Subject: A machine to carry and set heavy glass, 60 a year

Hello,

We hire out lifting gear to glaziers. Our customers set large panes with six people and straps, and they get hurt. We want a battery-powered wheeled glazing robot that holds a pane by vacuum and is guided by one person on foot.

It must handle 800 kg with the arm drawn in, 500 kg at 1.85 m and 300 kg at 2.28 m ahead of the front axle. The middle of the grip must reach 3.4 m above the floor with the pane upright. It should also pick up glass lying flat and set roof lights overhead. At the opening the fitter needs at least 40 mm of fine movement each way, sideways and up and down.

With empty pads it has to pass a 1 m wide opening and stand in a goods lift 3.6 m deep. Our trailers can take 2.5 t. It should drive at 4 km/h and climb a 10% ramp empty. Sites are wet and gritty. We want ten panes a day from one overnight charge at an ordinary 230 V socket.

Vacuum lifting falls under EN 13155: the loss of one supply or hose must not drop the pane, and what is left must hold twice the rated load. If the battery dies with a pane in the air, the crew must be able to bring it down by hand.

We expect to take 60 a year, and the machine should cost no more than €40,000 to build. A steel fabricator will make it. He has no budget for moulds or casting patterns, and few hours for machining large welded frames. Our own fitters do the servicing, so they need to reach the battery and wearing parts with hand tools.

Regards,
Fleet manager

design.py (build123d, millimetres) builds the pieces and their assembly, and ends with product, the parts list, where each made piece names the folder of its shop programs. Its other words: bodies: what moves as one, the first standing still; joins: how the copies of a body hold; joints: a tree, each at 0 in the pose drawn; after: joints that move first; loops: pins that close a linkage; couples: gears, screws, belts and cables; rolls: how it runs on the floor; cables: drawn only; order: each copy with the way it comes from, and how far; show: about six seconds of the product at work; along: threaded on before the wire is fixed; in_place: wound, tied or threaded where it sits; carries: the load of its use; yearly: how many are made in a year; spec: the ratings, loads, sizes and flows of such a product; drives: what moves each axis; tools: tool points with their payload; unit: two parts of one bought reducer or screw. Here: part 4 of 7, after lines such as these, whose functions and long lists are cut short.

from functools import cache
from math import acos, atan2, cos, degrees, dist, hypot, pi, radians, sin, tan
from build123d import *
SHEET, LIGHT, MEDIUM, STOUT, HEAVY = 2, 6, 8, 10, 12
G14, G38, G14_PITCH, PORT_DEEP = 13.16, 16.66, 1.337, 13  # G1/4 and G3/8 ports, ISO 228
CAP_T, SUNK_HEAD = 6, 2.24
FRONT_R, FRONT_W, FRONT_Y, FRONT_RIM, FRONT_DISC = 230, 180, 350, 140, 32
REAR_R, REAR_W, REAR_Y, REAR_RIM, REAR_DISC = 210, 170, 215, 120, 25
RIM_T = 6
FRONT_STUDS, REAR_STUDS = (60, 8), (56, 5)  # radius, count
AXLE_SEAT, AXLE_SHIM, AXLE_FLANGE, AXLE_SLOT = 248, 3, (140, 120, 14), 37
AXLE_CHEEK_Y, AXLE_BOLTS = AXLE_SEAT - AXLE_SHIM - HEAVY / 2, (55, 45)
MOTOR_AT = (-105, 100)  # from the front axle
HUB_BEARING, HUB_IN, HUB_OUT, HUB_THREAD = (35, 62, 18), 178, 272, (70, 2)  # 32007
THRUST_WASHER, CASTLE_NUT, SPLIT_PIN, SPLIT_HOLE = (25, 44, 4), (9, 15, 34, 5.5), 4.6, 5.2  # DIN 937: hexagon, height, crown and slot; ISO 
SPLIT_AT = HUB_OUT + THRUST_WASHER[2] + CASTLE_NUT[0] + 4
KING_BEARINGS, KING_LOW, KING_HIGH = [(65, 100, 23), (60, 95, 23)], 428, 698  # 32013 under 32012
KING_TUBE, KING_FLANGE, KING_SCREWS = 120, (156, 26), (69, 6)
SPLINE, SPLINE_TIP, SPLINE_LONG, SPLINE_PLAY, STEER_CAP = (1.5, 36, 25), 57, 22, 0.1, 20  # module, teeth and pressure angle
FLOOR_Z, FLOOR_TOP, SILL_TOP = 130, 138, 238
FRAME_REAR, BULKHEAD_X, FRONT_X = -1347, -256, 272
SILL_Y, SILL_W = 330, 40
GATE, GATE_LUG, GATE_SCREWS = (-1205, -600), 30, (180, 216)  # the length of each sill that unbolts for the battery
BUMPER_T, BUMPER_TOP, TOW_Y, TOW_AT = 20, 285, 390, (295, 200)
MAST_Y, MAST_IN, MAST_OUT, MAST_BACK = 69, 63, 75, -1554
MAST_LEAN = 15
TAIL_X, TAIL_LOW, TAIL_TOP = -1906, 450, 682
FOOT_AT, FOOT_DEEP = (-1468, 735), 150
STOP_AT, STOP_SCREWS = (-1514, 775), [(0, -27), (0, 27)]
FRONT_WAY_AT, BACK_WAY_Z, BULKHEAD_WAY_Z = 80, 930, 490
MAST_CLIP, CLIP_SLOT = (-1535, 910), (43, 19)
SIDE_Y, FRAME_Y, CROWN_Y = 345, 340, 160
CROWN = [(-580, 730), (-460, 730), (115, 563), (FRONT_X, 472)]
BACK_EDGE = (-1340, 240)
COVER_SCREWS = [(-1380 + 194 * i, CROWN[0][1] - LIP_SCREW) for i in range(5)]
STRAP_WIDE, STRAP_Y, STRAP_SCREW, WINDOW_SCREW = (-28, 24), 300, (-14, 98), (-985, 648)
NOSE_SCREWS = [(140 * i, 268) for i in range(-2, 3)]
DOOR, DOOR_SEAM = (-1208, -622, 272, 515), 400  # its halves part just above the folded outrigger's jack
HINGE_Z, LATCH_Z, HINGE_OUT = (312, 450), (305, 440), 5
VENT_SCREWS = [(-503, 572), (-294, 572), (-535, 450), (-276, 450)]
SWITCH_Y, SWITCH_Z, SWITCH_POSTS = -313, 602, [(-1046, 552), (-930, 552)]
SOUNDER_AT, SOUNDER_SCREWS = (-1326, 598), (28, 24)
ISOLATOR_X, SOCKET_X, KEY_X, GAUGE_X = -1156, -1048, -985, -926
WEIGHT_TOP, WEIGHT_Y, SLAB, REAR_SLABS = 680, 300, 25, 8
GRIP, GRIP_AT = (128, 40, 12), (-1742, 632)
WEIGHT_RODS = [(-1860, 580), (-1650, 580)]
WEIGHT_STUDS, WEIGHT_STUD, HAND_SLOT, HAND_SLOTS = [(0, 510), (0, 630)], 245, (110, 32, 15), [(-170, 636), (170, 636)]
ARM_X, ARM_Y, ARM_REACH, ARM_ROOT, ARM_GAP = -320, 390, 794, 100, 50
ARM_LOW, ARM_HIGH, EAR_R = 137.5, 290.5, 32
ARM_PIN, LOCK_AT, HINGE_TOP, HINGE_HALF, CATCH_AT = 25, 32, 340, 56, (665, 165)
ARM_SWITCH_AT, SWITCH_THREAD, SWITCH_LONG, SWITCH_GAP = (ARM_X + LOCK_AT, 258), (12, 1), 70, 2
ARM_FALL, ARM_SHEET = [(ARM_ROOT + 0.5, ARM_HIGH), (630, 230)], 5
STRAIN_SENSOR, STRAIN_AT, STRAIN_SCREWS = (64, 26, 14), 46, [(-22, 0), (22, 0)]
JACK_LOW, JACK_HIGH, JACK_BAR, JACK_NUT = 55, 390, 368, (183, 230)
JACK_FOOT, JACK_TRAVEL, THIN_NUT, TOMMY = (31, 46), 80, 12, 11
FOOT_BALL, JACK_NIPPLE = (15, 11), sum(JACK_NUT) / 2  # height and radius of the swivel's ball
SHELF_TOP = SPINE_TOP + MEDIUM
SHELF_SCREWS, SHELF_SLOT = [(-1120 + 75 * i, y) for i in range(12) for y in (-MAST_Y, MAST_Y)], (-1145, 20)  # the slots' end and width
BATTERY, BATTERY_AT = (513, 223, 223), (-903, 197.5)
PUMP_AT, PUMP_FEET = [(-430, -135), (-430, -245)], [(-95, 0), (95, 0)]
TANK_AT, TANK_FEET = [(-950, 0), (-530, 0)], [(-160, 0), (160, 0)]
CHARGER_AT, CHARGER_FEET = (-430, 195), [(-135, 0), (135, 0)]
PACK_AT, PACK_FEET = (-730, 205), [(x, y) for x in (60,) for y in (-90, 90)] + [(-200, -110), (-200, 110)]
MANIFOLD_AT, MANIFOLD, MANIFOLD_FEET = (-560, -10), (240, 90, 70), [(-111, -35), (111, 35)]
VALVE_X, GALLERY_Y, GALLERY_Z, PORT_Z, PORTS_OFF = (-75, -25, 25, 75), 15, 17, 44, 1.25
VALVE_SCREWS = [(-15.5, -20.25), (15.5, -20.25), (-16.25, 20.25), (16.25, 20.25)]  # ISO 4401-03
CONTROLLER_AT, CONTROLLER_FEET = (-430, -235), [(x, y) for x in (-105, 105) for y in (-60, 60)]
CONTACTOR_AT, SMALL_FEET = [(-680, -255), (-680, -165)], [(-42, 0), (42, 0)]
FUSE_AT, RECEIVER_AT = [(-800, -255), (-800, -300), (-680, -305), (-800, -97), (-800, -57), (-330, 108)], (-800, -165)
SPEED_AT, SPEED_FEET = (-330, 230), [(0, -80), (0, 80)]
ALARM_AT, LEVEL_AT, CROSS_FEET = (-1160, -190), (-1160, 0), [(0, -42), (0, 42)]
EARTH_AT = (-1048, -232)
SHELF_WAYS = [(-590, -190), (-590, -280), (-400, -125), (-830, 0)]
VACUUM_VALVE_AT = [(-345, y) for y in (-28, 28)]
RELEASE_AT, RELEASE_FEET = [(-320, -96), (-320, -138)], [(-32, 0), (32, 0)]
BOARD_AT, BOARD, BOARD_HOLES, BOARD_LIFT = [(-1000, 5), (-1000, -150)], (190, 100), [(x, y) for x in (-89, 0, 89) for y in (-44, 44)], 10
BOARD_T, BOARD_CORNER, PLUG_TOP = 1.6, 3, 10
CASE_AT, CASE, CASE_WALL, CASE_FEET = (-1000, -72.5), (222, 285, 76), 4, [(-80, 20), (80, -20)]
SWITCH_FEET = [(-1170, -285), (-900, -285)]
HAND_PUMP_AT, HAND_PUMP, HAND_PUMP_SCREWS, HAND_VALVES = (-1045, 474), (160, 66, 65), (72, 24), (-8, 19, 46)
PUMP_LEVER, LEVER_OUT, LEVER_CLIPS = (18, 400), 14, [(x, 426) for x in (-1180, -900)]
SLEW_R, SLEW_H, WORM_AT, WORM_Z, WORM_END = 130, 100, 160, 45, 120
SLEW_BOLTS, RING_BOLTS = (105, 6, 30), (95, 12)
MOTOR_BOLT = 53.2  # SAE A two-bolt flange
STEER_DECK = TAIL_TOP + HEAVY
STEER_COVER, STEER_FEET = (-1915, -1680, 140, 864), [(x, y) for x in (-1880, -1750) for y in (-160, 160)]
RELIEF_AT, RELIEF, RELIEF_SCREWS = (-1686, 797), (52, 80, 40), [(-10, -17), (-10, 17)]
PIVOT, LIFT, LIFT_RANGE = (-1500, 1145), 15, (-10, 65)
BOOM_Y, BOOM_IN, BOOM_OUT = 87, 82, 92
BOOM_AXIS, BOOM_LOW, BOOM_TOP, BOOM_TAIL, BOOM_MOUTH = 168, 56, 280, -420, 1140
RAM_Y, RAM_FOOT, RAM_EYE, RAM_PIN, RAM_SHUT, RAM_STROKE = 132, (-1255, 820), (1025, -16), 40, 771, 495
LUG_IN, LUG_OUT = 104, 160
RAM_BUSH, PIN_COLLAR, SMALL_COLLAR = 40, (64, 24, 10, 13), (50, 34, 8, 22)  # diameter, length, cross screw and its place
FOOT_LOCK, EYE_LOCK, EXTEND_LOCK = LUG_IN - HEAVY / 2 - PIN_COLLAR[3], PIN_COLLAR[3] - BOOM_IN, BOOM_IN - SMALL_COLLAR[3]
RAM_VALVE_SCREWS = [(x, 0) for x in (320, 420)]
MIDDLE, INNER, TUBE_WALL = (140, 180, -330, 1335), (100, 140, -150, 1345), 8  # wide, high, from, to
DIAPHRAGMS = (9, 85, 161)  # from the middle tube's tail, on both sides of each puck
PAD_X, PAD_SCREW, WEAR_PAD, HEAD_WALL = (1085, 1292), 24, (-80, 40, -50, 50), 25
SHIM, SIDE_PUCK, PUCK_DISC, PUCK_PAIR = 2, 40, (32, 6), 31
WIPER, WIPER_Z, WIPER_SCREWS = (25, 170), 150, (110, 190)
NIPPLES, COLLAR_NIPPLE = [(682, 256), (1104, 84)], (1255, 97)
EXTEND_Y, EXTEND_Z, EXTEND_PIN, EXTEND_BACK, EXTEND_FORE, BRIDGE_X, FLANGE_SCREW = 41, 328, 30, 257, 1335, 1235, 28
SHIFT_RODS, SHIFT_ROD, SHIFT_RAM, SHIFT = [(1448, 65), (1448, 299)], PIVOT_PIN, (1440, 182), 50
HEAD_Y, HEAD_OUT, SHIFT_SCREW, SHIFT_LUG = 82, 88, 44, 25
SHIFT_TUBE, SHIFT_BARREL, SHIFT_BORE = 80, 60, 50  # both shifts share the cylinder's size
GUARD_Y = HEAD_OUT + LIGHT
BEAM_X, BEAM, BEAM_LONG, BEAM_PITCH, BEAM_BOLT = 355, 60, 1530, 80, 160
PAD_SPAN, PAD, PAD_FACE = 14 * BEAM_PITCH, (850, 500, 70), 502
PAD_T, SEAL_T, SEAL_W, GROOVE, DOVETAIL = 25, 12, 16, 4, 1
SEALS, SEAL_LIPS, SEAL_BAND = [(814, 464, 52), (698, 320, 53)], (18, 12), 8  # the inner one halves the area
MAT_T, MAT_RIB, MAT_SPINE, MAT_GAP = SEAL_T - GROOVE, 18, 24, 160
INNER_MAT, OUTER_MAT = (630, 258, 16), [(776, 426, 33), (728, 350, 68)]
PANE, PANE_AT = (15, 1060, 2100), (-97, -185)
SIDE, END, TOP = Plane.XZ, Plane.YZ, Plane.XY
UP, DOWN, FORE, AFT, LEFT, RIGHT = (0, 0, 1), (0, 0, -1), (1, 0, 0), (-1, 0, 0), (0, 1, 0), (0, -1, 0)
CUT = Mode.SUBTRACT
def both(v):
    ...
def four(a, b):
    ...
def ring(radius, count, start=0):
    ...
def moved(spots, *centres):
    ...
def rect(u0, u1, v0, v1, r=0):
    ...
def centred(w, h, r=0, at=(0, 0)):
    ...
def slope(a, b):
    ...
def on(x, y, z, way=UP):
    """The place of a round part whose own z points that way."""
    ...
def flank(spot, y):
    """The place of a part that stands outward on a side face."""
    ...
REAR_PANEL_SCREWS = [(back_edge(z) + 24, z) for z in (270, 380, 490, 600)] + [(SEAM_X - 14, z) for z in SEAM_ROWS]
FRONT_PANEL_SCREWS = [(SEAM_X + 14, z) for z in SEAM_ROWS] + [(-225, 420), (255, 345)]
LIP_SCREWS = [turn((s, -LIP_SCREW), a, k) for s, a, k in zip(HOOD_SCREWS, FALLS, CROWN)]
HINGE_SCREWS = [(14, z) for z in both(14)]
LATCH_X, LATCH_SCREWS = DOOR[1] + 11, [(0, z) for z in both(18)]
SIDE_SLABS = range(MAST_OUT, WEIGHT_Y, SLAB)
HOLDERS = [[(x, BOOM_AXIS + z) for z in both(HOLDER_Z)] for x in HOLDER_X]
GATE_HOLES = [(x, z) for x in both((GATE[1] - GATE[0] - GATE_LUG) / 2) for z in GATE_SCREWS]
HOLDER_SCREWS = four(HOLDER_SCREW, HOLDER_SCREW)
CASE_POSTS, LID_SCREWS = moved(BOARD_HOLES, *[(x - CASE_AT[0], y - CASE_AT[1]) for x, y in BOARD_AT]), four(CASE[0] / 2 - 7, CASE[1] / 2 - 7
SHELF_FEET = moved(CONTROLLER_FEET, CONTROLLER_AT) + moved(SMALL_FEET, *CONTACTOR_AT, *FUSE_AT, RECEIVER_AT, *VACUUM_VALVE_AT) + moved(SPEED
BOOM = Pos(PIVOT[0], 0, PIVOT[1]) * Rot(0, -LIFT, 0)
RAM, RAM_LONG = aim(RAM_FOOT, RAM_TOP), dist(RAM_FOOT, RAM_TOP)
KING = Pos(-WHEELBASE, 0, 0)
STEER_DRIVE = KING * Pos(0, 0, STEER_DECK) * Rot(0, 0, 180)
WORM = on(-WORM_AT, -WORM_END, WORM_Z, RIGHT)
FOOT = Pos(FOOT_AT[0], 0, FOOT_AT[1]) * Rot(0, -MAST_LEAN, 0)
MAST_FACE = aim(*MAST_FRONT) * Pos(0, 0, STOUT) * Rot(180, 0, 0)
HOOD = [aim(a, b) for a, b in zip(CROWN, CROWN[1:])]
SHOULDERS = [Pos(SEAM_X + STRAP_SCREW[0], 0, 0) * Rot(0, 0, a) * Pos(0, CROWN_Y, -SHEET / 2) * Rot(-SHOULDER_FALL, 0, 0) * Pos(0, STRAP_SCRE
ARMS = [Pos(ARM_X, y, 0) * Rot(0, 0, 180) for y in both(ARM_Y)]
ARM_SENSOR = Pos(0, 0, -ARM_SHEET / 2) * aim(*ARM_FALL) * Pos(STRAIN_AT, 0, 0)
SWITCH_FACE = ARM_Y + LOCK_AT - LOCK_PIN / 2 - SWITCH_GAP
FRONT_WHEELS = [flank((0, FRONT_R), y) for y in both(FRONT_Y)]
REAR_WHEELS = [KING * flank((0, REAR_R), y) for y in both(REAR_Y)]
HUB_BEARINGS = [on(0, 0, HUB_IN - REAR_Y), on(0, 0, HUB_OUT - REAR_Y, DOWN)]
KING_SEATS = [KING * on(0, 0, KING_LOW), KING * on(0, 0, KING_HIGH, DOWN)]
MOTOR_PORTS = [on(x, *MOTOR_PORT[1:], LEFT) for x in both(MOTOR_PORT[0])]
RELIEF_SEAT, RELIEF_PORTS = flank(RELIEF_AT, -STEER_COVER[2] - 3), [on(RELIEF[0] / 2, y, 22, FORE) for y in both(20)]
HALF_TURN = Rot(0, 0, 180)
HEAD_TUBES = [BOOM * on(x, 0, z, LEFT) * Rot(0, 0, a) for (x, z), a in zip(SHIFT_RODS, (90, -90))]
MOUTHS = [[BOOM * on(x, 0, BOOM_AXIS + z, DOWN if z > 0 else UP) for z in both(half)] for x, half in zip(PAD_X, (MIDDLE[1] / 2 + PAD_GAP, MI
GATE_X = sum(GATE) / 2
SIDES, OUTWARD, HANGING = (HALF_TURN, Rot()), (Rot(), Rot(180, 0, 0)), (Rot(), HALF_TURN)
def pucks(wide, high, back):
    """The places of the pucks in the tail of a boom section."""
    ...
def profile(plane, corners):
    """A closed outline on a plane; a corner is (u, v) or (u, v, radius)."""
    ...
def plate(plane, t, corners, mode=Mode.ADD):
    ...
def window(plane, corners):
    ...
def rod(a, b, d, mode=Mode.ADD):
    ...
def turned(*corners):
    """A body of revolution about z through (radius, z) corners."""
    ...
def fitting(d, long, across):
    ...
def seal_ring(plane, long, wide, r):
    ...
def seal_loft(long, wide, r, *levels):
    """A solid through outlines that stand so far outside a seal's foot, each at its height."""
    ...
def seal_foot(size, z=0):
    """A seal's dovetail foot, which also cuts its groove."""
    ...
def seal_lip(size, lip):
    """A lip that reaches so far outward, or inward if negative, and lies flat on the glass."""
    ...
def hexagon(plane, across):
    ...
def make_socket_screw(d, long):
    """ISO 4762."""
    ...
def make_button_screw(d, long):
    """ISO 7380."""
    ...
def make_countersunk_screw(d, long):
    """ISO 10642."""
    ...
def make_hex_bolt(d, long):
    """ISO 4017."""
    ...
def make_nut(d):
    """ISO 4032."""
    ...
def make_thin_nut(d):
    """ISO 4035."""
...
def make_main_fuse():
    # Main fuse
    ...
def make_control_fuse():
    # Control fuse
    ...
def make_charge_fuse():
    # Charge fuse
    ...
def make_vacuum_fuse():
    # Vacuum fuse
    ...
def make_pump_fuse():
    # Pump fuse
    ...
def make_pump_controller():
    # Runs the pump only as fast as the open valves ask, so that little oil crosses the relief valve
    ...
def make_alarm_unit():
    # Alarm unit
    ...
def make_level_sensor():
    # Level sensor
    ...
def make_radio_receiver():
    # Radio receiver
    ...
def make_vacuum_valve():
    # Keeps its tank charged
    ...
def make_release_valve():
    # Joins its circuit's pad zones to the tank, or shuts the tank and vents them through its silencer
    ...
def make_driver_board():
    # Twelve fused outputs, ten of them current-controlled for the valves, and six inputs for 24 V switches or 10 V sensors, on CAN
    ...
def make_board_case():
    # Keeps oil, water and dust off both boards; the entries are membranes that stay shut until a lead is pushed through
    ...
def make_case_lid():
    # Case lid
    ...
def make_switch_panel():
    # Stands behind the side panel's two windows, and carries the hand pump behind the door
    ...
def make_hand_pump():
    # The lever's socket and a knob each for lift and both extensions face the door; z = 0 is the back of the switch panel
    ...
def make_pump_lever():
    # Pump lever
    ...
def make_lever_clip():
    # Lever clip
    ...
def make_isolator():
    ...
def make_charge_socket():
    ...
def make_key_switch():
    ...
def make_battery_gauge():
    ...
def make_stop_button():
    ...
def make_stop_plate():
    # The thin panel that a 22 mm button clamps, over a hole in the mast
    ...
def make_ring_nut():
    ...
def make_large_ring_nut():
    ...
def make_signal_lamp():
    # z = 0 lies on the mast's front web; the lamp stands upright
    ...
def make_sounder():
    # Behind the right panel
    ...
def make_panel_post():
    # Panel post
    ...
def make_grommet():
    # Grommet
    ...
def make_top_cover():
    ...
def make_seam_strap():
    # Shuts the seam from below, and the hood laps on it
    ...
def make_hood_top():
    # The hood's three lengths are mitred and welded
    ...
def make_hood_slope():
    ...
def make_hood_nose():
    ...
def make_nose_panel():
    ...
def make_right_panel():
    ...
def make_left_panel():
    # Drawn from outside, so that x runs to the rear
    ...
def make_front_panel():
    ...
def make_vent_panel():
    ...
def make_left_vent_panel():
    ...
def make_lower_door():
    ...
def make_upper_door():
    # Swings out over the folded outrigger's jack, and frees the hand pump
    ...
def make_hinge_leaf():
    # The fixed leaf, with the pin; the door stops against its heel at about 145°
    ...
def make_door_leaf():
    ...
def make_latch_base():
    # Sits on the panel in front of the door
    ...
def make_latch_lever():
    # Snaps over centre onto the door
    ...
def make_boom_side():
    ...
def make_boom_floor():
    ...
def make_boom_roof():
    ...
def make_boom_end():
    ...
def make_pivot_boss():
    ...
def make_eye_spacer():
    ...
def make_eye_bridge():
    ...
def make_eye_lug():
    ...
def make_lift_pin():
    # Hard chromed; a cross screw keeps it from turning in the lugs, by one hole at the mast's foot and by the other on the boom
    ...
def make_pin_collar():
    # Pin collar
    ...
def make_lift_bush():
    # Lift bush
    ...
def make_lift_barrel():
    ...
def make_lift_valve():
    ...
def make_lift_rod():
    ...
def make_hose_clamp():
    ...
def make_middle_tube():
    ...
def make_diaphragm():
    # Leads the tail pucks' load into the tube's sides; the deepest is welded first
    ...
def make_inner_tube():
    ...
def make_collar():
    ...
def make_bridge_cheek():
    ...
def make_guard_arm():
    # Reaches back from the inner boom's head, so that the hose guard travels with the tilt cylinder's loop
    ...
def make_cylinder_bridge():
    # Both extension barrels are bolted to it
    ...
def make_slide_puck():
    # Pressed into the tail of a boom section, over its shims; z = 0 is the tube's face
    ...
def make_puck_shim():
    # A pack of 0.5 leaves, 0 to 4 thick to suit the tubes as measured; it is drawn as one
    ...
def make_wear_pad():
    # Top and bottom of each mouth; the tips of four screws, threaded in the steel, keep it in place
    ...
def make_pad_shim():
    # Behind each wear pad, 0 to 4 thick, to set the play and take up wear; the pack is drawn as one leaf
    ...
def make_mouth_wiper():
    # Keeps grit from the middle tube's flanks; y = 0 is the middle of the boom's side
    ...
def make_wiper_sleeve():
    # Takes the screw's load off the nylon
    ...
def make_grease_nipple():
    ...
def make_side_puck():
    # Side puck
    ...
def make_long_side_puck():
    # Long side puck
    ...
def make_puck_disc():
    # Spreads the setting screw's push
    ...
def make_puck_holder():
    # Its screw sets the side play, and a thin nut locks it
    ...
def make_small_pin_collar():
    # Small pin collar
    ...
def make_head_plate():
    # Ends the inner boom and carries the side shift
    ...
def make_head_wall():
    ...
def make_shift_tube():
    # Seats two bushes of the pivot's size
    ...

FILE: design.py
@cache
def make_outer_seal():
    # Only the rim of its lip touches the glass, so that the vacuum reaches under the rest
    # Drawn as it lies on the glass; free, its lip stands 8 higher
    with BuildPart() as part:
        extrude(seal_ring(TOP, *SEALS[0]), amount=SEAL_T - 3)
        add(seal_foot(SEALS[0]))
        seal_lip(SEALS[0], SEAL_LIPS[0])
        add(seal_loft(*SEALS[0], (SEAL_T - 3, -4), (SEAL_T, SEAL_LIPS[0] - SEAL_BAND)), mode=CUT)
    return part.part


@cache
def make_inner_seal():
    # A lip to each side, so that either circuit stays tight when the other is lost
    with BuildPart() as part:
        extrude(seal_ring(TOP, *SEALS[1]), amount=SEAL_T)
        add(seal_foot(SEALS[1]))
        for lip in both(SEAL_LIPS[1]):
            seal_lip(SEALS[1], lip)
    return part.part


@cache
def make_inner_mat():
    # Its ribs bear the glass and give the friction; air passes between and round them, and two slots lie over the ports
    wide, ribs = INNER_MAT[1], INNER_MAT[0] // (4 * MAT_RIB)
    with BuildPart() as part:
        plate(TOP.offset(MAT_T / 2), MAT_T, centred(*INNER_MAT))
        slots = [centred(MAT_RIB, wide, 6, (2 * MAT_RIB * i, y)) for i in range(-ribs, ribs + 1) for y in both((wide + MAT_SPINE) / 2)]
        extrude([profile(TOP, slot).face() for slot in slots], amount=MAT_T, dir=UP, mode=CUT)
    return part.part


@cache
def make_outer_mat():
    # Bears the glass between the seals, and is open at the ports
    with BuildPart() as part:
        plate(TOP.offset(MAT_T / 2), MAT_T, centred(*OUTER_MAT[0]))
        window(TOP, centred(*OUTER_MAT[1]))
        window(TOP, rect(-PAD[0], 0, *both(MAT_GAP / 2)))
    return part.part


@cache
def make_pad_fitting():
    with BuildPart() as part:
        fitting(G14, 9, 17)
    return part.part


@cache
def make_hub_union():
    # Takes a tube on each side of the hub's wall
    with BuildPart() as part:
        rod((0, 0, -20), (0, 0, 0), 14.5)
        fitting(G38, 8, 19)
    return part.part


@cache
def make_pad_gauge():
    with BuildPart() as part:
        rod((0, 0, -9), (0, 0, 0), G14)
        extrude(hexagon(TOP, 17), amount=14)
        turned((0, 14), (25, 14, 4), (25, 42), (22, 42), (22, 40), (0, 40))
    return part.part


@cache
def make_hose_tie():
    with BuildPart() as part:
        plate(TOP, 12, rect(-BEAM / 2 - 2, BEAM / 2 + 2, -BEAM / 2 - 15, BEAM / 2 + 2, 10))
        window(TOP, rect(-BEAM / 2, BEAM / 2, -BEAM / 2 - 13, BEAM / 2, 8))
    return part.part


@cache
def make_pane():
    with BuildPart() as part:
        plate(END.offset(PANE[0] / 2), PANE[0], centred(*PANE[1:]))
    return part.part


if __name__ == "__main__":
    assembly = Compound(children=[
        KING * Pos(0, 0, TAIL_TOP + HEAVY / 2) * make_steering_deck(),  # Steering deck-1
        KING * make_kingpin_tube(),  # Kingpin tube-1
        *[Pos(0, y, 0) * make_mast_cheek() for y in both(MAST_Y)],  # Mast cheek
        Pos(TAIL_X + 10, 0, 0) * make_tail_plate(),  # Tail plate-1
        Pos() * make_mast_apron(),  # Mast apron-1
        KING * Pos(0, 0, TAIL_LOW - HEAVY / 2) * make_tail_floor(),  # Tail floor-1
        on(PIVOT[0], 0, PIVOT[1], LEFT) * make_mast_hub(),  # Mast hub-1
        Pos(MAST_BACK + 12, 0, 0) * make_mast_back(),  # Mast back-1
        MAST_FACE * make_mast_front(),  # Mast front-1
        Pos(0, 0, FLOOR_Z + MEDIUM / 2) * make_floor(),  # Floor-1
        *[Pos(0, y, 0) * make_battery_rail() for y in both(MAST_OUT + STOUT / 2)],  # Battery rail
        Pos(BULKHEAD_X, 0, 0) * make_front_bulkhead(),  # Front bulkhead-1
        *[Pos((FRAME_REAR + GATE[0] - 1) / 2, y, (FLOOR_TOP + SILL_TOP) / 2) * make_rear_sill() for y in both(SILL_Y)],  # Rear sill
        *[Pos((GATE[1] + 1 + BULKHEAD_X - HEAVY / 2) / 2, y, (FLOOR_TOP + SILL_TOP) / 2) * make_front_sill() for y in both(SILL_Y)],  # Front sill
        *[Pos(GATE_X, y, 0) * side * Pos(GATE_HOLES[-1][0], 0, 0) * make_gate_lug() for y in both(SILL_Y - SILL_W / 2 - HEAVY / 2) for side in SIDES],  # Gate lug
        *[Pos(FRAME_REAR - STOUT / 2, 0, 0) * side * make_sill_end() for side in SIDES],  # Sill end
        *[Pos(0, y, 0) * make_axle_cheek() for y in both(AXLE_CHEEK_Y)],  # Axle cheek
        Pos(FRONT_X - BUMPER_T / 2, 0, 0) * make_bumper(),  # Bumper-1
        *[Pos(0, y, 0) * make_tow_lug() for y in both(TOW_Y)],  # Tow lug
        *[Pos(BACK_EDGE[0], 0, BACK_EDGE[1]) * Rot(0, -MAST_LEAN, 0) * Pos(LIGHT / 2 + 1, 0, -2.2) * side * make_rear_wall() for side in SIDES],  # Rear wall
        *[Pos(0, y, 0) * make_side_frame() for y in both(FRAME_Y)],  # Side frame
        *[FOOT * Pos(FOOT_DEEP - HEAVY / 2, 0, 0) * side * make_foot_front() for side in SIDES],  # Foot front
        *[FOOT * Pos(STOUT / 2, 0, 0) * side * make_foot_back() for side in SIDES],  # Foot back
        *[Pos(0, y, 0) * make_inner_lug() for y in both(LUG_IN)],  # Inner lug
        *[Pos(0, y, 0) * make_outer_lug() for y in both(LUG_OUT)],  # Outer lug
        on(RAM_FOOT[0], LUG_IN - HEAVY / 2, RAM_FOOT[1], RIGHT) * Rot(0, 0, 90) * make_pin_collar(),  # Pin collar-1
        *[FOOT * Pos(FOOT_DEEP / 2, 0, 0) * side * Pos(-FOOT_DEEP / 2, MAST_OUT, 145) * Rot(-slope((MAST_OUT, 80), (LUG_OUT - HEAVY / 2, 145)), 0, 0) * make_foot_lid() for side in SIDES],  # Foot lid
        *[Pos(0, 0, ARM_HIGH - 0.5 - HEAVY / 2) * side * make_hinge_rib() for side in OUTWARD[::-1]],  # Hinge rib
        *[Pos(ARM_X, y, 0) * make_hinge_back() for y in both(ARM_Y - EAR_R - MEDIUM / 2)],  # Hinge back
        *[Pos(ARM_X, 0, z) * side * Pos(0, ARM_Y, 0) * make_hinge_plate() for side in SIDES for z in (ARM_LOW + 0.5 + HEAVY / 2, ARM_HIGH - 0.5 - HEAVY / 2)],  # Hinge plate
        *[Pos(ARM_X, y, 0) * make_hinge_web() for y in both(ARM_Y + 50)],  # Hinge web
        *[flank(PIVOT, y) * make_pivot_bush() for y in both(78)],  # Pivot bush
        on(PIVOT[0] + 42, 0, PIVOT[1], FORE) * make_grease_nipple(),  # Grease nipple-1
        MAST_FACE * Pos(FRONT_WAY_AT, 0, 0) * make_front_edging(),  # Front edging-1
        on(MAST_BACK + 12 - MEDIUM / 2, 0, BACK_WAY_Z, AFT) * make_back_edging(),  # Back edging-1
        on(BULKHEAD_X + HEAVY / 2, 0, BULKHEAD_WAY_Z, FORE) * make_bulkhead_edging(),  # Bulkhead edging-1
        *[Pos(0, y, 0) * make_cheek_edging() for y in both(MAST_Y)],  # Cheek edging
        *[flank(ARM_SWITCH_AT, y) * make_arm_switch() for y in both(SWITCH_FACE)],  # Arm switch
        *[flank(ARM_SWITCH_AT, y) * make_switch_nut() for y in both(ARM_Y - EAR_R - MEDIUM - 4)],  # Switch nut
        Pos(0, 0, FRONT_R) * make_transaxle_case(),  # Transaxle case-1
        Pos(MOTOR_AT[0], 70, FRONT_R + MOTOR_AT[1]) * make_traction_motor(),  # Traction motor-1
        Pos(MOTOR_AT[0], 0, FRONT_R + MOTOR_AT[1]) * make_traction_rotor(),  # Traction rotor-1
        *[at * make_half_shaft() for at in FRONT_WHEELS],  # Half shaft
        *[Pos(0, y, FRONT_R) * make_axle_shim() for y in both(AXLE_SEAT - AXLE_SHIM / 2)],  # Axle shim
        *[flank(p, y) * make_hex_bolt(12, 30) for y in both(AXLE_SEAT + HEAVY) for p in moved(four(*AXLE_BOLTS), (0, FRONT_R))],  # Axle bolt
        *[at * make_front_rim() for at in FRONT_WHEELS],  # Front rim
        *[at * make_front_tyre() for at in FRONT_WHEELS],  # Front tyre
        *[at * Pos(*p, FRONT_DISC + RIM_T) * make_hex_bolt(12, 20) for at in FRONT_WHEELS for p in ring(*FRONT_STUDS)],  # Front wheel bolt
        KING_SEATS[0] * make_kingpin_cone(0),  # Kingpin cone-1
        KING_SEATS[0] * make_kingpin_cup(0),  # Kingpin cup-1
        KING_SEATS[1] * make_kingpin_cone(1),  # Setting cone-1
        KING_SEATS[1] * make_kingpin_cup(1),  # Setting cup-1
        KING * make_kingpin(),  # Kingpin-1
        KING * on(0, 0, REAR_R, LEFT) * make_rear_axle(),  # Rear axle-1
        KING * Pos(0, 0, KING_HIGH) * make_kingpin_nut(),  # Kingpin nut-1
        *[KING * on(*p, TAIL_LOW - HEAVY - KING_FLANGE[1], DOWN) * make_socket_screw(8, 35) for p in ring(*KING_SCREWS)],  # Kingpin screw
        STEER_DRIVE * make_slew_housing(),  # Slew housing-1
        STEER_DRIVE * make_slew_ring(),  # Slew ring-1
        STEER_DRIVE * WORM * make_slew_worm(),  # Slew worm-1
        *[STEER_DRIVE * on(*p, -HEAVY, DOWN) * make_socket_screw(12, 30) for p in ring(*SLEW_BOLTS)],  # Slew screw
        STEER_DRIVE * WORM * make_orbital_motor(),  # Orbital motor-1
        STEER_DRIVE * WORM * make_motor_shaft(),  # Motor shaft-1
        *[STEER_DRIVE * WORM * Pos(x, 0, 14) * make_socket_screw(12, 30) for x in both(MOTOR_BOLT)],  # Motor screw
        *[STEER_DRIVE * WORM * port * make_gallery_fitting() for port in MOTOR_PORTS],  # Motor fitting
        STEER_DRIVE * Pos(0, 0, SLEW_H + STEER_CAP / 2) * make_steering_cap(),  # Steering cap-1
        *[STEER_DRIVE * Pos(*p, SLEW_H + STEER_CAP) * make_countersunk_screw(12, 40) for p in ring(RING_BOLTS[0], 6)],  # Steering bolt
        REAR_WHEELS[0] * make_rear_hub(),  # Rear hub-1
        *[REAR_WHEELS[0] * at * make_hub_cone() for at in HUB_BEARINGS],  # Hub cone
        *[REAR_WHEELS[0] * at * make_hub_cup() for at in HUB_BEARINGS],  # Hub cup
        REAR_WHEELS[1] * make_rear_hub(),  # Rear hub-2
        *[REAR_WHEELS[1] * at * make_hub_cone() for at in HUB_BEARINGS],  # Hub cone
        *[REAR_WHEELS[1] * at * make_hub_cup() for at in HUB_BEARINGS],  # Hub cup
        *[KING * flank((0, REAR_R), y) * make_thrust_washer() for y in both(HUB_OUT)],  # Thrust washer
        *[KING * flank((0, REAR_R), y) * make_axle_nut() for y in both(HUB_OUT + THRUST_WASHER[2])],  # Axle nut
        *[KING * flank((0, REAR_R), y) * side * make_split_pin() for y, side in zip(both(SPLIT_AT), SIDES)],  # Split pin
        *[at * Pos(0, 0, HUB_OUT - REAR_Y + 2) * make_hub_cap() for at in REAR_WHEELS],  # Hub cap
        *[at * make_rear_rim() for at in REAR_WHEELS],  # Rear rim
        *[at * make_rear_tyre() for at in REAR_WHEELS],  # Rear tyre
        *[at * Pos(*p, REAR_DISC + RIM_T) * make_hex_bolt(12, 20) for at in REAR_WHEELS for p in ring(*REAR_STUDS)],  # Rear wheel bolt
        *[flank(p, WEIGHT_Y + 28) * make_weight_rod() for p in WEIGHT_RODS],  # Weight rod
        *[Pos(0, way * (y + SLAB / 2), 0) * make_side_weight() for y in SIDE_SLABS[:2] for way in both(1)],  # Side weight
        *[Pos(0, way * (y + SLAB / 2), 0) * make_trim_weight() for y in SIDE_SLABS[2:] for way in both(1)],  # Trim weight
        *[flank(GRIP_AT, y) * make_weight_grip() for y in both(WEIGHT_Y)],  # Weight grip
        *[flank(p, y) * make_weight_washer() for y in both(WEIGHT_Y) for p in WEIGHT_RODS],  # Weight washer
        *[flank(p, y) * make_nut(20) for y in both(WEIGHT_Y + 4) for p in WEIGHT_RODS],  # Weight nut
        *[on(TAIL_X + 20 - WEIGHT_STUD, *p, AFT) * make_weight_stud() for p in WEIGHT_STUDS],  # Weight stud
        *[Pos(TAIL_X - (i + 0.5) * SLAB, 0, 0) * make_rear_weight() for i in range(REAR_SLABS)],  # Rear weight
        *[on(TAIL_X - REAR_SLABS * SLAB, *p, AFT) * make_nut(16) for p in WEIGHT_STUDS],  # Stud nut
        Pos(0, 0, STEER_DECK) * make_steering_cover(),  # Steering cover-1
        Pos(STEER_COVER[0] + 2.5, 0, STEER_DECK) * make_steering_back(),  # Steering back-1
        on(STEER_COVER[0], 0, STEER_DECK + 100, AFT) * make_junction_box(),  # Junction box-1
        *[on(STEER_COVER[0] - 4, y, STEER_DECK + 100, AFT) * make_socket_screw(5, 8) for y, _ in SMALL_FEET],  # Junction screw
        RELIEF_SEAT * make_relief_valve(),  # Relief valve-1
        *[RELIEF_SEAT * port * make_gallery_fitting() for port in RELIEF_PORTS],  # Relief fitting
        *[RELIEF_SEAT * on(*p, -3, DOWN) * make_button_screw(6, 12) for p in RELIEF_SCREWS],  # Relief screw
        *[Pos(*p, STEER_DECK + 3) * make_button_screw(6, 12) for p in STEER_FEET],  # Guard screw
        *[flank(STOP_AT, y) * make_stop_plate() for y in both(MAST_OUT)],  # Stop plate
        *[flank(STOP_AT, y) * make_stop_button() for y in both(MAST_OUT + SHEET)],  # Stop button
        *[on(STOP_AT[0], y, STOP_AT[1], RIGHT if y > 0 else LEFT) * make_ring_nut() for y in both(MAST_OUT)],  # Ring nut
        *[flank(p, y) * make_button_screw(4, 10) for y in both(MAST_OUT + SHEET) for p in moved(STOP_SCREWS, STOP_AT)],  # Stop screw
        MAST_FACE * Pos(170, 0, 0) * make_signal_lamp(),  # Signal lamp-1
        *[MAST_FACE * Pos(170, y, 4) * make_socket_screw(6, 12) for y in both(20)],  # Unit screw
        *[flank(MAST_CLIP, y) * side * make_hose_clamp() for y, side in zip(both(MAST_OUT), HANGING)],  # Hose clamp
        *[flank(MAST_CLIP, y) * make_socket_screw(6, 12) for y in both(MAST_OUT + 4)],  # Unit screw
        *[Pos(BATTERY_AT[0], y, FLOOR_TOP) * make_battery() for y in both(BATTERY_AT[1])],  # Battery
        *[Pos(BATTERY_AT[0], y, FLOOR_TOP) * make_battery_strap() for y in both(BATTERY_AT[1])],  # Battery strap
        *[Pos(BATTERY_AT[0] + x, y, FLOOR_TOP + 3) * make_socket_screw(8, 12) for x, y in four(BATTERY[0] / 2 + 24, BATTERY_AT[1])],  # Foot screw
        *[Pos(GATE_X, y, (FLOOR_TOP + SILL_TOP) / 2) * side * make_battery_gate() for y, side in zip(both(SILL_Y), HANGING)],  # Battery gate
        *[flank(p, y) * make_socket_screw(10, 16) for y in both(SILL_Y - SILL_W / 2 + 4) for p in moved(GATE_HOLES, (GATE_X, 0))],  # Gate screw
        *[Pos(*p, FLOOR_TOP) * make_vacuum_pump() for p in PUMP_AT],  # Vacuum pump
        *[Pos(*p, FLOOR_TOP) * side * make_vacuum_tank() for p, side in zip(TANK_AT, HANGING)],  # Vacuum tank
        Pos(*CHARGER_AT, FLOOR_TOP) * make_charger(),  # Charger-1
        *[Pos(*p, FLOOR_TOP + 4) * make_socket_screw(6, 12) for p in moved(PUMP_FEET, *PUMP_AT) + moved(TANK_FEET, *TANK_AT) + moved(CHARGER_FEET, CHARGER_AT)],  # Unit screw
        Pos(0, 0, SHELF_TOP - MEDIUM / 2) * make_shelf(),  # Shelf-1
        *[Pos(*p, SHELF_TOP) * make_grommet() for p in SHELF_WAYS],  # Grommet
        *[Pos(*p, SHELF_TOP) * make_countersunk_screw(8, 20) for p in SHELF_SCREWS],  # Shelf screw
        Pos(*PACK_AT, SHELF_TOP) * make_power_pack(),  # Power pack-1
        *[Pos(*p, SHELF_TOP + 4) * make_socket_screw(8, 12) for p in moved(PACK_FEET, PACK_AT)],  # Foot screw
        Pos(*MANIFOLD_AT, SHELF_TOP) * make_manifold(),  # Manifold-1
        *[Pos(*MANIFOLD_AT, SHELF_TOP) * on(-MANIFOLD[0] / 2, y, GALLERY_Z, AFT) * make_gallery_fitting() for y in both(GALLERY_Y)],  # Gallery fitting
        *[Pos(*MANIFOLD_AT, SHELF_TOP) * flank((x, PORT_Z), y) * make_port_fitting() for y in both(MANIFOLD[1] / 2) for x in VALVE_X],  # Port fitting
        *[Pos(*MANIFOLD_AT, SHELF_TOP) * on(MANIFOLD[0] / 2, y, GALLERY_Z, FORE) * make_gallery_plug() for y in both(GALLERY_Y)],  # Gallery plug
        *[Pos(*p, SHELF_TOP + MANIFOLD[2]) * make_socket_screw(8, 80) for p in moved(MANIFOLD_FEET, MANIFOLD_AT)],  # Manifold screw
        *[Pos(*MANIFOLD_AT, SHELF_TOP) * Pos(x, 0, MANIFOLD[2]) * make_valve() for x in VALVE_X],  # Valve
        *[Pos(*MANIFOLD_AT, SHELF_TOP) * Pos(x + u, v, MANIFOLD[2] + 42) * make_socket_screw(5, 50) for x in VALVE_X for u, v in VALVE_SCREWS],  # Valve screw
        Pos(*CONTROLLER_AT, SHELF_TOP) * make_traction_controller(),  # Traction controller-1
        *[Pos(*p, SHELF_TOP) * make_contactor() for p in CONTACTOR_AT],  # Contactor
        Pos(*FUSE_AT[0], SHELF_TOP) * make_main_fuse(),  # Main fuse-1
        Pos(*FUSE_AT[1], SHELF_TOP) * make_control_fuse(),  # Control fuse-1
        Pos(*FUSE_AT[2], SHELF_TOP) * make_charge_fuse(),  # Charge fuse-1
        *[Pos(*p, SHELF_TOP) * make_vacuum_fuse() for p in FUSE_AT[3:5]],  # Vacuum fuse
        Pos(*FUSE_AT[5], SHELF_TOP) * make_pump_fuse(),  # Pump fuse-1
        Pos(*SPEED_AT, SHELF_TOP) * make_pump_controller(),  # Pump controller-1
        Pos(*ALARM_AT, SHELF_TOP) * make_alarm_unit(),  # Alarm unit-1
        Pos(*LEVEL_AT, SHELF_TOP) * make_level_sensor(),  # Level sensor-1
        Pos(*CASE_AT, SHELF_TOP) * make_board_case(),  # Board case-1
        Pos(*EARTH_AT, SHELF_TOP) * make_earth_lock_washer(),  # Earth lock washer-1
        Pos(*EARTH_AT, SHELF_TOP + 1) * make_earth_lug(),  # Earth lug-1
        Pos(*EARTH_AT, SHELF_TOP + 2) * make_hex_bolt(6, 10),  # Earth screw-1
        Pos(*RECEIVER_AT, SHELF_TOP) * make_radio_receiver(),  # Radio receiver-1
        *[Pos(*p, SHELF_TOP) * make_vacuum_valve() for p in VACUUM_VALVE_AT],  # Vacuum valve
        *[Pos(*p, SHELF_TOP) * make_release_valve() for p in RELEASE_AT],  # Release valve
        *[Pos(*p, SHELF_TOP + 4) * make_socket_screw(6, 12) for p in moved(RELEASE_FEET, *RELEASE_AT)],  # Release screw
        *[Pos(*p, SHELF_TOP + 4) * make_socket_screw(6, 12) for p in SHELF_FEET],  # Unit screw
        *[Pos(*p, SHELF_TOP + BOARD_LIFT) * make_driver_board() for p in BOARD_AT],  # Driver board
        *[Pos(*p, SHELF_TOP + BOARD_LIFT + BOARD_T) * make_socket_screw(3, 6) for p in moved(BOARD_HOLES, *BOARD_AT)],  # Board screw
        Pos(*CASE_AT, SHELF_TOP + CASE[2]) * make_case_lid(),  # Case lid-1
        *[Pos(*p, SHELF_TOP + CASE[2] + CASE_WALL) * make_button_screw(4, 10) for p in moved(LID_SCREWS, CASE_AT)],  # Lid screw
        Pos() * make_switch_panel(),  # Switch panel-1
        flank(HAND_PUMP_AT, SWITCH_Y + 3) * make_hand_pump(),  # Hand pump-1
        *[flank(p, SWITCH_Y) * make_button_screw(6, 12) for p in moved(four(*HAND_PUMP_SCREWS), HAND_PUMP_AT)],  # Pump screw
        *[flank(p, SWITCH_Y) * make_lever_clip() for p in LEVER_CLIPS],  # Lever clip
        *[flank(p, SWITCH_Y - 2.5) * make_button_screw(4, 8) for p in LEVER_CLIPS],  # Clip screw

        Pos(LEVER_CLIPS[0][0] - 15, SWITCH_Y - LEVER_OUT, LEVER_CLIPS[0][1]) * make_pump_lever(),  # Pump lever-1
        *[Pos(*p, SHELF_TOP + 3) * make_button_screw(6, 12) for p in SWITCH_FEET],  # Guard screw
        flank((ISOLATOR_X, SWITCH_Z), SWITCH_Y) * make_isolator(),  # Isolator-1
        flank((SOCKET_X, SWITCH_Z), SWITCH_Y) * make_charge_socket(),  # Charge socket-1
        flank((KEY_X, SWITCH_Z), SWITCH_Y) * make_key_switch(),  # Key switch-1
        flank((GAUGE_X, SWITCH_Z), SWITCH_Y) * make_battery_gauge(),  # Battery gauge-1
        on(KEY_X, SWITCH_Y + 3, SWITCH_Z, LEFT) * make_ring_nut(),  # Ring nut-3
        *[on(x, SWITCH_Y + 3, SWITCH_Z, LEFT) * make_large_ring_nut() for x in (ISOLATOR_X, SOCKET_X, GAUGE_X)],  # Large ring nut
        *[flank(p, SWITCH_Y) * make_panel_post() for p in SWITCH_POSTS],  # Panel post
        *[on(x, SWITCH_Y + 3, z, LEFT) * make_nut(6) for x, z in SWITCH_POSTS],  # Post nut
        Pos(0, SHEET / 2 - SIDE_Y, 0) * make_right_panel(),  # Right panel-1
        on(SOUNDER_AT[0], SHEET - SIDE_Y, SOUNDER_AT[1], LEFT) * make_sounder(),  # Sounder-1
        *[flank(p, -SIDE_Y) * make_button_screw(4, 10) for p in moved(four(*SOUNDER_SCREWS), SOUNDER_AT)],  # Small screw
        Pos(0, SHEET / 2 - SIDE_Y, 0) * make_lower_door(),  # Lower door-1
        Pos(0, SHEET / 2 - SIDE_Y, 0) * make_upper_door(),  # Upper door-1
        *[flank((DOOR[0], z), -SIDE_Y) * make_hinge_leaf() for z in HINGE_Z],  # Hinge leaf
        *[flank((DOOR[0], z), -SIDE_Y) * make_door_leaf() for z in HINGE_Z],  # Door leaf
        *[flank((DOOR[0] - u, z + v), -SIDE_Y - 2) * make_button_screw(4, 10) for z in HINGE_Z for u, v in HINGE_SCREWS],  # Small screw
        *[flank((DOOR[0] + u, z + v), -SIDE_Y - 2) * make_button_screw(4, 10) for z in HINGE_Z for u, v in HINGE_SCREWS],  # Small screw
        *[on(DOOR[0] - u, SHEET - SIDE_Y, z + v, LEFT) * make_lock_nut(4) for z in HINGE_Z for u, v in HINGE_SCREWS],  # Hinge nut
        *[on(DOOR[0] + u, SHEET - SIDE_Y, z + v, LEFT) * make_lock_nut(4) for z in HINGE_Z for u, v in HINGE_SCREWS],  # Hinge nut
        *[flank(p, -SIDE_Y) * make_button_screw(6, 10) for p in SWITCH_POSTS],  # Cover screw
        Pos(0, SIDE_Y - SHEET / 2, 0) * HALF_TURN * make_left_panel(),  # Left panel-1
        *[Pos(0, y, 0) * make_front_panel() for y in both(SIDE_Y - SHEET / 2)],  # Front panel
        Pos(0, -SIDE_Y - SHEET / 2, 0) * make_vent_panel(),  # Vent panel-1
        Pos(0, SIDE_Y + SHEET / 2, 0) * HALF_TURN * make_left_vent_panel(),  # Left vent panel-1
        Pos(0, 0, CROWN[0][1]) * make_top_cover(),  # Top cover-1
        Pos(0, 0, CROWN[0][1]) * make_seam_strap(),  # Seam strap-1
        *[Pos(0, 0, CROWN[0][1]) * at * make_button_screw(6, 12) for at in SHOULDERS],  # Seam screw
        *[Pos(0, 0, CROWN[0][1]) * at * on(0, 0, -2 * SHEET, DOWN) * make_lock_nut(6) for at in SHOULDERS],  # Seam nut
        flank(WINDOW_SCREW, -SIDE_Y) * make_button_screw(4, 10),  # Window screw-1
        HOOD[1] * make_hood_slope(),  # Hood slope-1
        HOOD[0] * make_hood_top(),  # Hood top-1
        HOOD[2] * make_hood_nose(),  # Hood nose-1
        Pos(FRONT_X + SHEET / 2, 0, 0) * make_nose_panel(),  # Nose panel-1
        *[flank(p, y) * make_button_screw(6, 10) for y in both(SIDE_Y) for p in COVER_SCREWS + LIP_SCREWS + REAR_PANEL_SCREWS + FRONT_PANEL_SCREWS],  # Cover screw
        *[flank(p, y) * make_button_screw(6, 10) for y in both(SIDE_Y + SHEET) for p in VENT_SCREWS],  # Cover screw
        *[on(FRONT_X + SHEET, *p, FORE) * make_button_screw(6, 10) for p in NOSE_SCREWS],  # Cover screw
        *[flank((LATCH_X, z), -SIDE_Y) * make_latch_base() for z in LATCH_Z],  # Latch base
        *[flank((LATCH_X, z), -SIDE_Y) * make_latch_lever() for z in LATCH_Z],  # Latch lever
        *[flank(p, -SIDE_Y - 2) * make_button_screw(4, 10) for p in moved(LATCH_SCREWS, *[(LATCH_X, z) for z in LATCH_Z])],  # Small screw
        ARMS[0] * Pos(ARM_ROOT - HEAVY / 2, 0, 0) * make_arm_root(),  # Arm root-1
        *[ARMS[0] * Pos(0, y, 0) * make_arm_side() for y in both(ARM_GAP / 2 + LIGHT / 2)],  # Arm side
        ARMS[0] * Pos(ARM_REACH, 0, 0) * make_jack_nut(),  # Jack nut-1
        ARMS[0] * make_arm_top(),  # Arm top-1
        *[ARMS[0] * Pos(0, 0, z) * OUTWARD[0] * make_arm_ear() for z in (ARM_LOW - HEAVY / 2, ARM_HIGH + HEAVY / 2)],  # Arm ear
        ARMS[0] * Pos(ARM_REACH, 0, 0) * make_jack_screw(),  # Jack screw-1
        ARMS[0] * Pos(ARM_REACH, 0, JACK_NUT[1] + JACK_TRAVEL) * make_jack_lock_nut(),  # Jack lock nut-1
        ARMS[0] * Pos(ARM_REACH, 0, JACK_LOW + JACK_FOOT[1]) * make_jack_lock_nut(),  # Jack lock nut-2
        ARMS[0] * Pos(ARM_REACH, 0, JACK_LOW) * make_jack_foot(),  # Jack foot-1
        ARMS[0] * Pos(ARM_REACH, 0, JACK_LOW) * make_foot_socket(),  # Foot socket-1
        flank((ARM_X - ARM_REACH, JACK_NIPPLE), both(ARM_Y + ARM_GAP / 2 + LIGHT)[0]) * make_grease_nipple(),  # Jack nipple-1
        ARMS[0] * Pos(ARM_REACH, 0, JACK_BAR) * make_tommy_bar(),  # Tommy bar-1
        ARMS[0] * Pos(ARM_REACH, 0, JACK_BAR) * make_tommy_grip(),  # Tommy grip-1
        flank((ARM_X - CATCH_AT[0], CATCH_AT[1]), both(ARM_Y + ARM_GAP / 2 + LIGHT)[0]) * HANGING[0] * make_arm_handle(),  # Arm handle-1
        flank((ARM_X - CATCH_AT[0], CATCH_AT[1]), both(ARM_Y + ARM_GAP / 2 + LIGHT + 4)[0]) * make_socket_screw(6, 12),  # Unit screw-49
        ARMS[0] * Pos(0, 0, (ARM_LOW + ARM_HIGH) / 2) * make_arm_pin(),  # Arm pin-1
        *[ARMS[0] * on(0, 0, z, way) * make_pin_cap() for z, way in ((ARM_LOW - HEAVY, DOWN), (ARM_HIGH + HEAVY, UP))],  # Pin cap
        *[ARMS[0] * on(0, 0, z, way) * Pos(0, 0, CAP_T) * make_socket_screw(10, 20) for z, way in ((ARM_LOW - HEAVY, DOWN), (ARM_HIGH + HEAVY, UP))],  # Cap screw
        Pos(ARM_X - LOCK_AT, both(ARM_Y + LOCK_AT)[0], ARM_HIGH + HEAVY) * HALF_TURN * make_lock_pin(),  # Lock pin-1
        ARMS[0] * ARM_SENSOR * Pos(0, 0, -ARM_SHEET / 2) * make_strain_sensor(),  # Strain sensor-1
        *[ARMS[0] * ARM_SENSOR * Pos(*p, ARM_SHEET / 2) * make_button_screw(6, 16) for p in STRAIN_SCREWS],  # Sensor screw
        ARMS[1] * Pos(ARM_ROOT - HEAVY / 2, 0, 0) * make_arm_root(),  # Arm root-2
        *[ARMS[1] * Pos(0, y, 0) * make_arm_side() for y in both(ARM_GAP / 2 + LIGHT / 2)],  # Arm side
        ARMS[1] * Pos(ARM_REACH, 0, 0) * HALF_TURN * make_jack_nut(),  # Jack nut-2
        ARMS[1] * make_arm_top(),  # Arm top-2
        *[ARMS[1] * Pos(0, 0, z) * OUTWARD[1] * make_arm_ear() for z in (ARM_LOW - HEAVY / 2, ARM_HIGH + HEAVY / 2)],  # Arm ear
        ARMS[1] * Pos(ARM_REACH, 0, 0) * make_jack_screw(),  # Jack screw-2
        ARMS[1] * Pos(ARM_REACH, 0, JACK_NUT[1] + JACK_TRAVEL) * make_jack_lock_nut(),  # Jack lock nut-3
        ARMS[1] * Pos(ARM_REACH, 0, JACK_LOW + JACK_FOOT[1]) * make_jack_lock_nut(),  # Jack lock nut-4
        ARMS[1] * Pos(ARM_REACH, 0, JACK_LOW) * make_jack_foot(),  # Jack foot-2
        ARMS[1] * Pos(ARM_REACH, 0, JACK_LOW) * make_foot_socket(),  # Foot socket-2
        flank((ARM_X - ARM_REACH, JACK_NIPPLE), both(ARM_Y + ARM_GAP / 2 + LIGHT)[1]) * make_grease_nipple(),  # Jack nipple-2
        ARMS[1] * Pos(ARM_REACH, 0, JACK_BAR) * make_tommy_bar(),  # Tommy bar-2
        ARMS[1] * Pos(ARM_REACH, 0, JACK_BAR) * make_tommy_grip(),  # Tommy grip-2
        flank((ARM_X - CATCH_AT[0], CATCH_AT[1]), both(ARM_Y + ARM_GAP / 2 + LIGHT)[1]) * HANGING[1] * make_arm_handle(),  # Arm handle-2
        flank((ARM_X - CATCH_AT[0], CATCH_AT[1]), both(ARM_Y + ARM_GAP / 2 + LIGHT + 4)[1]) * make_socket_screw(6, 12),  # Unit screw-50
        ARMS[1] * Pos(0, 0, (ARM_LOW + ARM_HIGH) / 2) * make_arm_pin(),  # Arm pin-2
        *[ARMS[1] * on(0, 0, z, way) * make_pin_cap() for z, way in ((ARM_LOW - HEAVY, DOWN), (ARM_HIGH + HEAVY, UP))],  # Pin cap
        *[ARMS[1] * on(0, 0, z, way) * Pos(0, 0, CAP_T) * make_socket_screw(10, 20) for z, way in ((ARM_LOW - HEAVY, DOWN), (ARM_HIGH + HEAVY, UP))],  # Cap screw
        Pos(ARM_X - LOCK_AT, both(ARM_Y + LOCK_AT)[1], ARM_HIGH + HEAVY) * HALF_TURN * make_lock_pin(),  # Lock pin-2
        ARMS[1] * ARM_SENSOR * Pos(0, 0, -ARM_SHEET / 2) * make_strain_sensor(),  # Strain sensor-2
        *[ARMS[1] * ARM_SENSOR * Pos(*p, ARM_SHEET / 2) * make_button_screw(6, 16) for p in STRAIN_SCREWS],  # Sensor screw
        *[RAM * Pos(0, y, 0) * make_lift_barrel() for y in both(RAM_Y)],  # Lift barrel
        *[RAM * Pos(RAM_LONG, y, 0) * make_lift_rod() for y in both(RAM_Y)],  # Lift rod
        *[RAM * on(x, y, 0, LEFT) * make_lift_bush() for y in both(RAM_Y) for x in (0, RAM_LONG)],  # Lift bush
        on(RAM_FOOT[0], 0, RAM_FOOT[1], LEFT) * make_lift_pin(),  # Lift pin-1
        on(RAM_FOOT[0], FOOT_LOCK, RAM_FOOT[1] + PIN_COLLAR[0] / 2) * make_socket_screw(10, 35),  # Cross screw-1
        *[RAM * Pos(0, y, 0) * make_lift_valve() for y in both(RAM_Y)],  # Lift valve
        *[RAM * Pos(x, y, 128) * make_socket_screw(8, 45) for y in both(RAM_Y) for x, _ in RAM_VALVE_SCREWS],  # Lift valve screw
        BOOM * Pos(0, 0, BOOM_LOW + STOUT / 2) * make_boom_floor(),  # Boom floor-1
        *[BOOM * Pos(0, y, 0) * make_boom_side() for y in both(BOOM_Y)],  # Boom side
        BOOM * Pos(0, 0, BOOM_TOP - STOUT / 2) * make_boom_roof(),  # Boom roof-1
        BOOM * Pos(BOOM_TAIL + 20, 0, 0) * make_boom_end(),  # Boom end-1
        *[BOOM * Pos(0, y, 0) * make_pivot_boss() for y in both(BOOM_OUT + HEAVY / 2)],  # Pivot boss
        *[BOOM * flank(RAM_EYE, y) * make_eye_spacer() for y in both(BOOM_OUT)],  # Eye spacer
        *[BOOM * Pos(RAM_EYE[0], y, RAM_EYE[1] + 64) * make_eye_bridge() for y in both((LUG_OUT - HEAVY / 2 + BOOM_OUT) / 2)],  # Eye bridge
        *[BOOM * Pos(RAM_EYE[0], y, RAM_EYE[1]) * make_eye_lug() for y in both(LUG_OUT)],  # Eye lug
        BOOM * on(RAM_EYE[0], -BOOM_IN, RAM_EYE[1], LEFT) * Rot(0, 0, 90) * make_pin_collar(),  # Pin collar-2
        BOOM * on(EXTEND_BACK, BOOM_IN, EXTEND_Z, RIGHT) * Rot(0, 0, 90) * make_small_pin_collar(),  # Small pin collar-1
        BOOM * Pos(0, 0, BOOM_AXIS) * make_middle_tube(),  # Middle tube-1
        *[BOOM * Pos(MIDDLE[2] + x, 0, BOOM_AXIS) * make_diaphragm() for x in DIAPHRAGMS],  # Diaphragm
        *[BOOM * Pos(0, y, 0) * make_collar() for y in both(MIDDLE[0] / 2 + STOUT / 2)],  # Collar
        BOOM * Pos(BRIDGE_X + HEAVY / 2, 0, 0) * make_cylinder_bridge(),  # Cylinder bridge-1
        *[BOOM * Pos(0, y, 0) * make_bridge_cheek() for y in both(MIDDLE[0] / 2 + 1.5 * STOUT)],  # Bridge cheek
        BOOM * Pos(0, 0, BOOM_AXIS) * make_inner_tube(),  # Inner tube-1
        BOOM * Pos(INNER[3] + HEAD_WALL / 2, 0, 0) * make_head_wall(),  # Head wall-1
        *[BOOM * Pos(0, y, 0) * make_head_plate() for y in both(HEAD_Y)],  # Head plate
        *[BOOM * Pos(0, y, 0) * make_guard_arm() for y in both(GUARD_Y - LIGHT / 2)],  # Guard arm
        *[at * make_shift_tube() for at in HEAD_TUBES],  # Shift tube
        *[BOOM * flank(p, y) * make_pivot_bush() for p in SHIFT_RODS for y in both(HEAD_OUT)],  # Pivot bush
        *[at * on(SHIFT_TUBE / 2, 0, 0, FORE) * make_grease_nipple() for at in HEAD_TUBES],  # Grease nipple
        *[BOOM * at * make_puck_shim() for at in pucks(*INNER[:3])],  # Puck shim
        *[BOOM * at * make_slide_puck() for at in pucks(*INNER[:3])],  # Slide puck
        *[at * make_pad_shim() for at in MOUTHS[1]],  # Pad shim
        *[at * Pos(0, 0, SHIM) * make_wear_pad() for at in MOUTHS[1]],  # Wear pad
        *[BOOM * on(*p, BOOM_AXIS + z, UP if z > 0 else DOWN) * make_button_screw(8, 16) for z in both(MIDDLE[1] / 2) for p in moved(four(PAD_SCREW, PAD_SCREW), (PAD_X[1], 0))],  # Pad screw
        *[BOOM * flank(p, y) * make_long_side_puck() for y in both(MIDDLE[0] / 2 + STOUT) for p in HOLDERS[1]],  # Long side puck
        *[BOOM * flank(p, y) * make_puck_disc() for y in both(MIDDLE[0] / 2 + STOUT) for p in HOLDERS[1]],  # Puck disc
        *[BOOM * flank(p, y) * make_puck_holder() for y in both(MIDDLE[0] / 2 + STOUT) for p in HOLDERS[1]],  # Puck holder
        *[BOOM * flank(p, y) * make_button_screw(6, 16) for y in both(MIDDLE[0] / 2 + 2 * STOUT) for p in moved(HOLDER_SCREWS, *HOLDERS[1])],  # Holder screw
        *[BOOM * flank(p, y) * Pos(0, 0, STOUT) * make_thin_nut(10) for y in both(MIDDLE[0] / 2 + STOUT) for p in HOLDERS[1]],  # Setting nut
        *[BOOM * flank(p, y) * Pos(0, 0, 20) * make_hex_bolt(10, 20) for y in both(MIDDLE[0] / 2 + STOUT) for p in HOLDERS[1]],  # Setting screw
        *[BOOM * at * make_puck_shim() for at in pucks(*MIDDLE[:3])],  # Puck shim
        *[BOOM * at * make_slide_puck() for at in pucks(*MIDDLE[:3])],  # Slide puck
        *[at * make_pad_shim() for at in MOUTHS[0]],  # Pad shim
        *[at * Pos(0, 0, SHIM) * make_wear_pad() for at in MOUTHS[0]],  # Wear pad
        *[BOOM * Pos(BOOM_MOUTH + WIPER[0] / 2, 0, WIPER_Z) * side * Pos(0, BOOM_Y, 0) * make_mouth_wiper() for side in SIDES],  # Mouth wiper
        *[BOOM * on(BOOM_MOUTH + WIPER[0], y, z, FORE) * make_wiper_sleeve() for y in both(BOOM_Y) for z in WIPER_SCREWS],  # Wiper sleeve
        *[BOOM * on(BOOM_MOUTH + WIPER[0] + 1.5, y, z, FORE) * make_socket_screw(6, 35) for y in both(BOOM_Y) for z in WIPER_SCREWS],  # Wiper screw
        *[BOOM * on(*p, z, way) * make_button_screw(8, 18) for z, way in ((BOOM_LOW, DOWN), (BOOM_TOP, UP)) for p in moved(four(PAD_SCREW, PAD_SCREW), (PAD_X[0], 0))],  # Long pad screw
        *[BOOM * flank(p, y) * make_grease_nipple() for y in both(BOOM_OUT) for p in NIPPLES],  # Grease nipple
        *[BOOM * flank(COLLAR_NIPPLE, y) * make_grease_nipple() for y in both(MIDDLE[0] / 2 + STOUT)],  # Grease nipple
        *[BOOM * flank(p, y) * make_side_puck() for y in both(BOOM_OUT) for p in HOLDERS[0]],  # Side puck
        *[BOOM * flank(p, y) * make_puck_disc() for y in both(BOOM_OUT) for p in HOLDERS[0]],  # Puck disc
        *[BOOM * flank(p, y) * make_puck_holder() for y in both(BOOM_OUT) for p in HOLDERS[0]],  # Puck holder
        *[BOOM * flank(p, y) * make_button_screw(6, 16) for y in both(BOOM_OUT + STOUT) for p in moved(HOLDER_SCREWS, *HOLDERS[0])],  # Holder screw
        *[BOOM * flank(p, y) * Pos(0, 0, STOUT) * make_thin_nut(10) for y in both(BOOM_OUT) for p in HOLDERS[0]],  # Setting nut
        *[BOOM * flank(p, y) * Pos(0, 0, 20) * make_hex_bolt(10, 20) for y in both(BOOM_OUT) for p in HOLDERS[0]],  # Setting screw
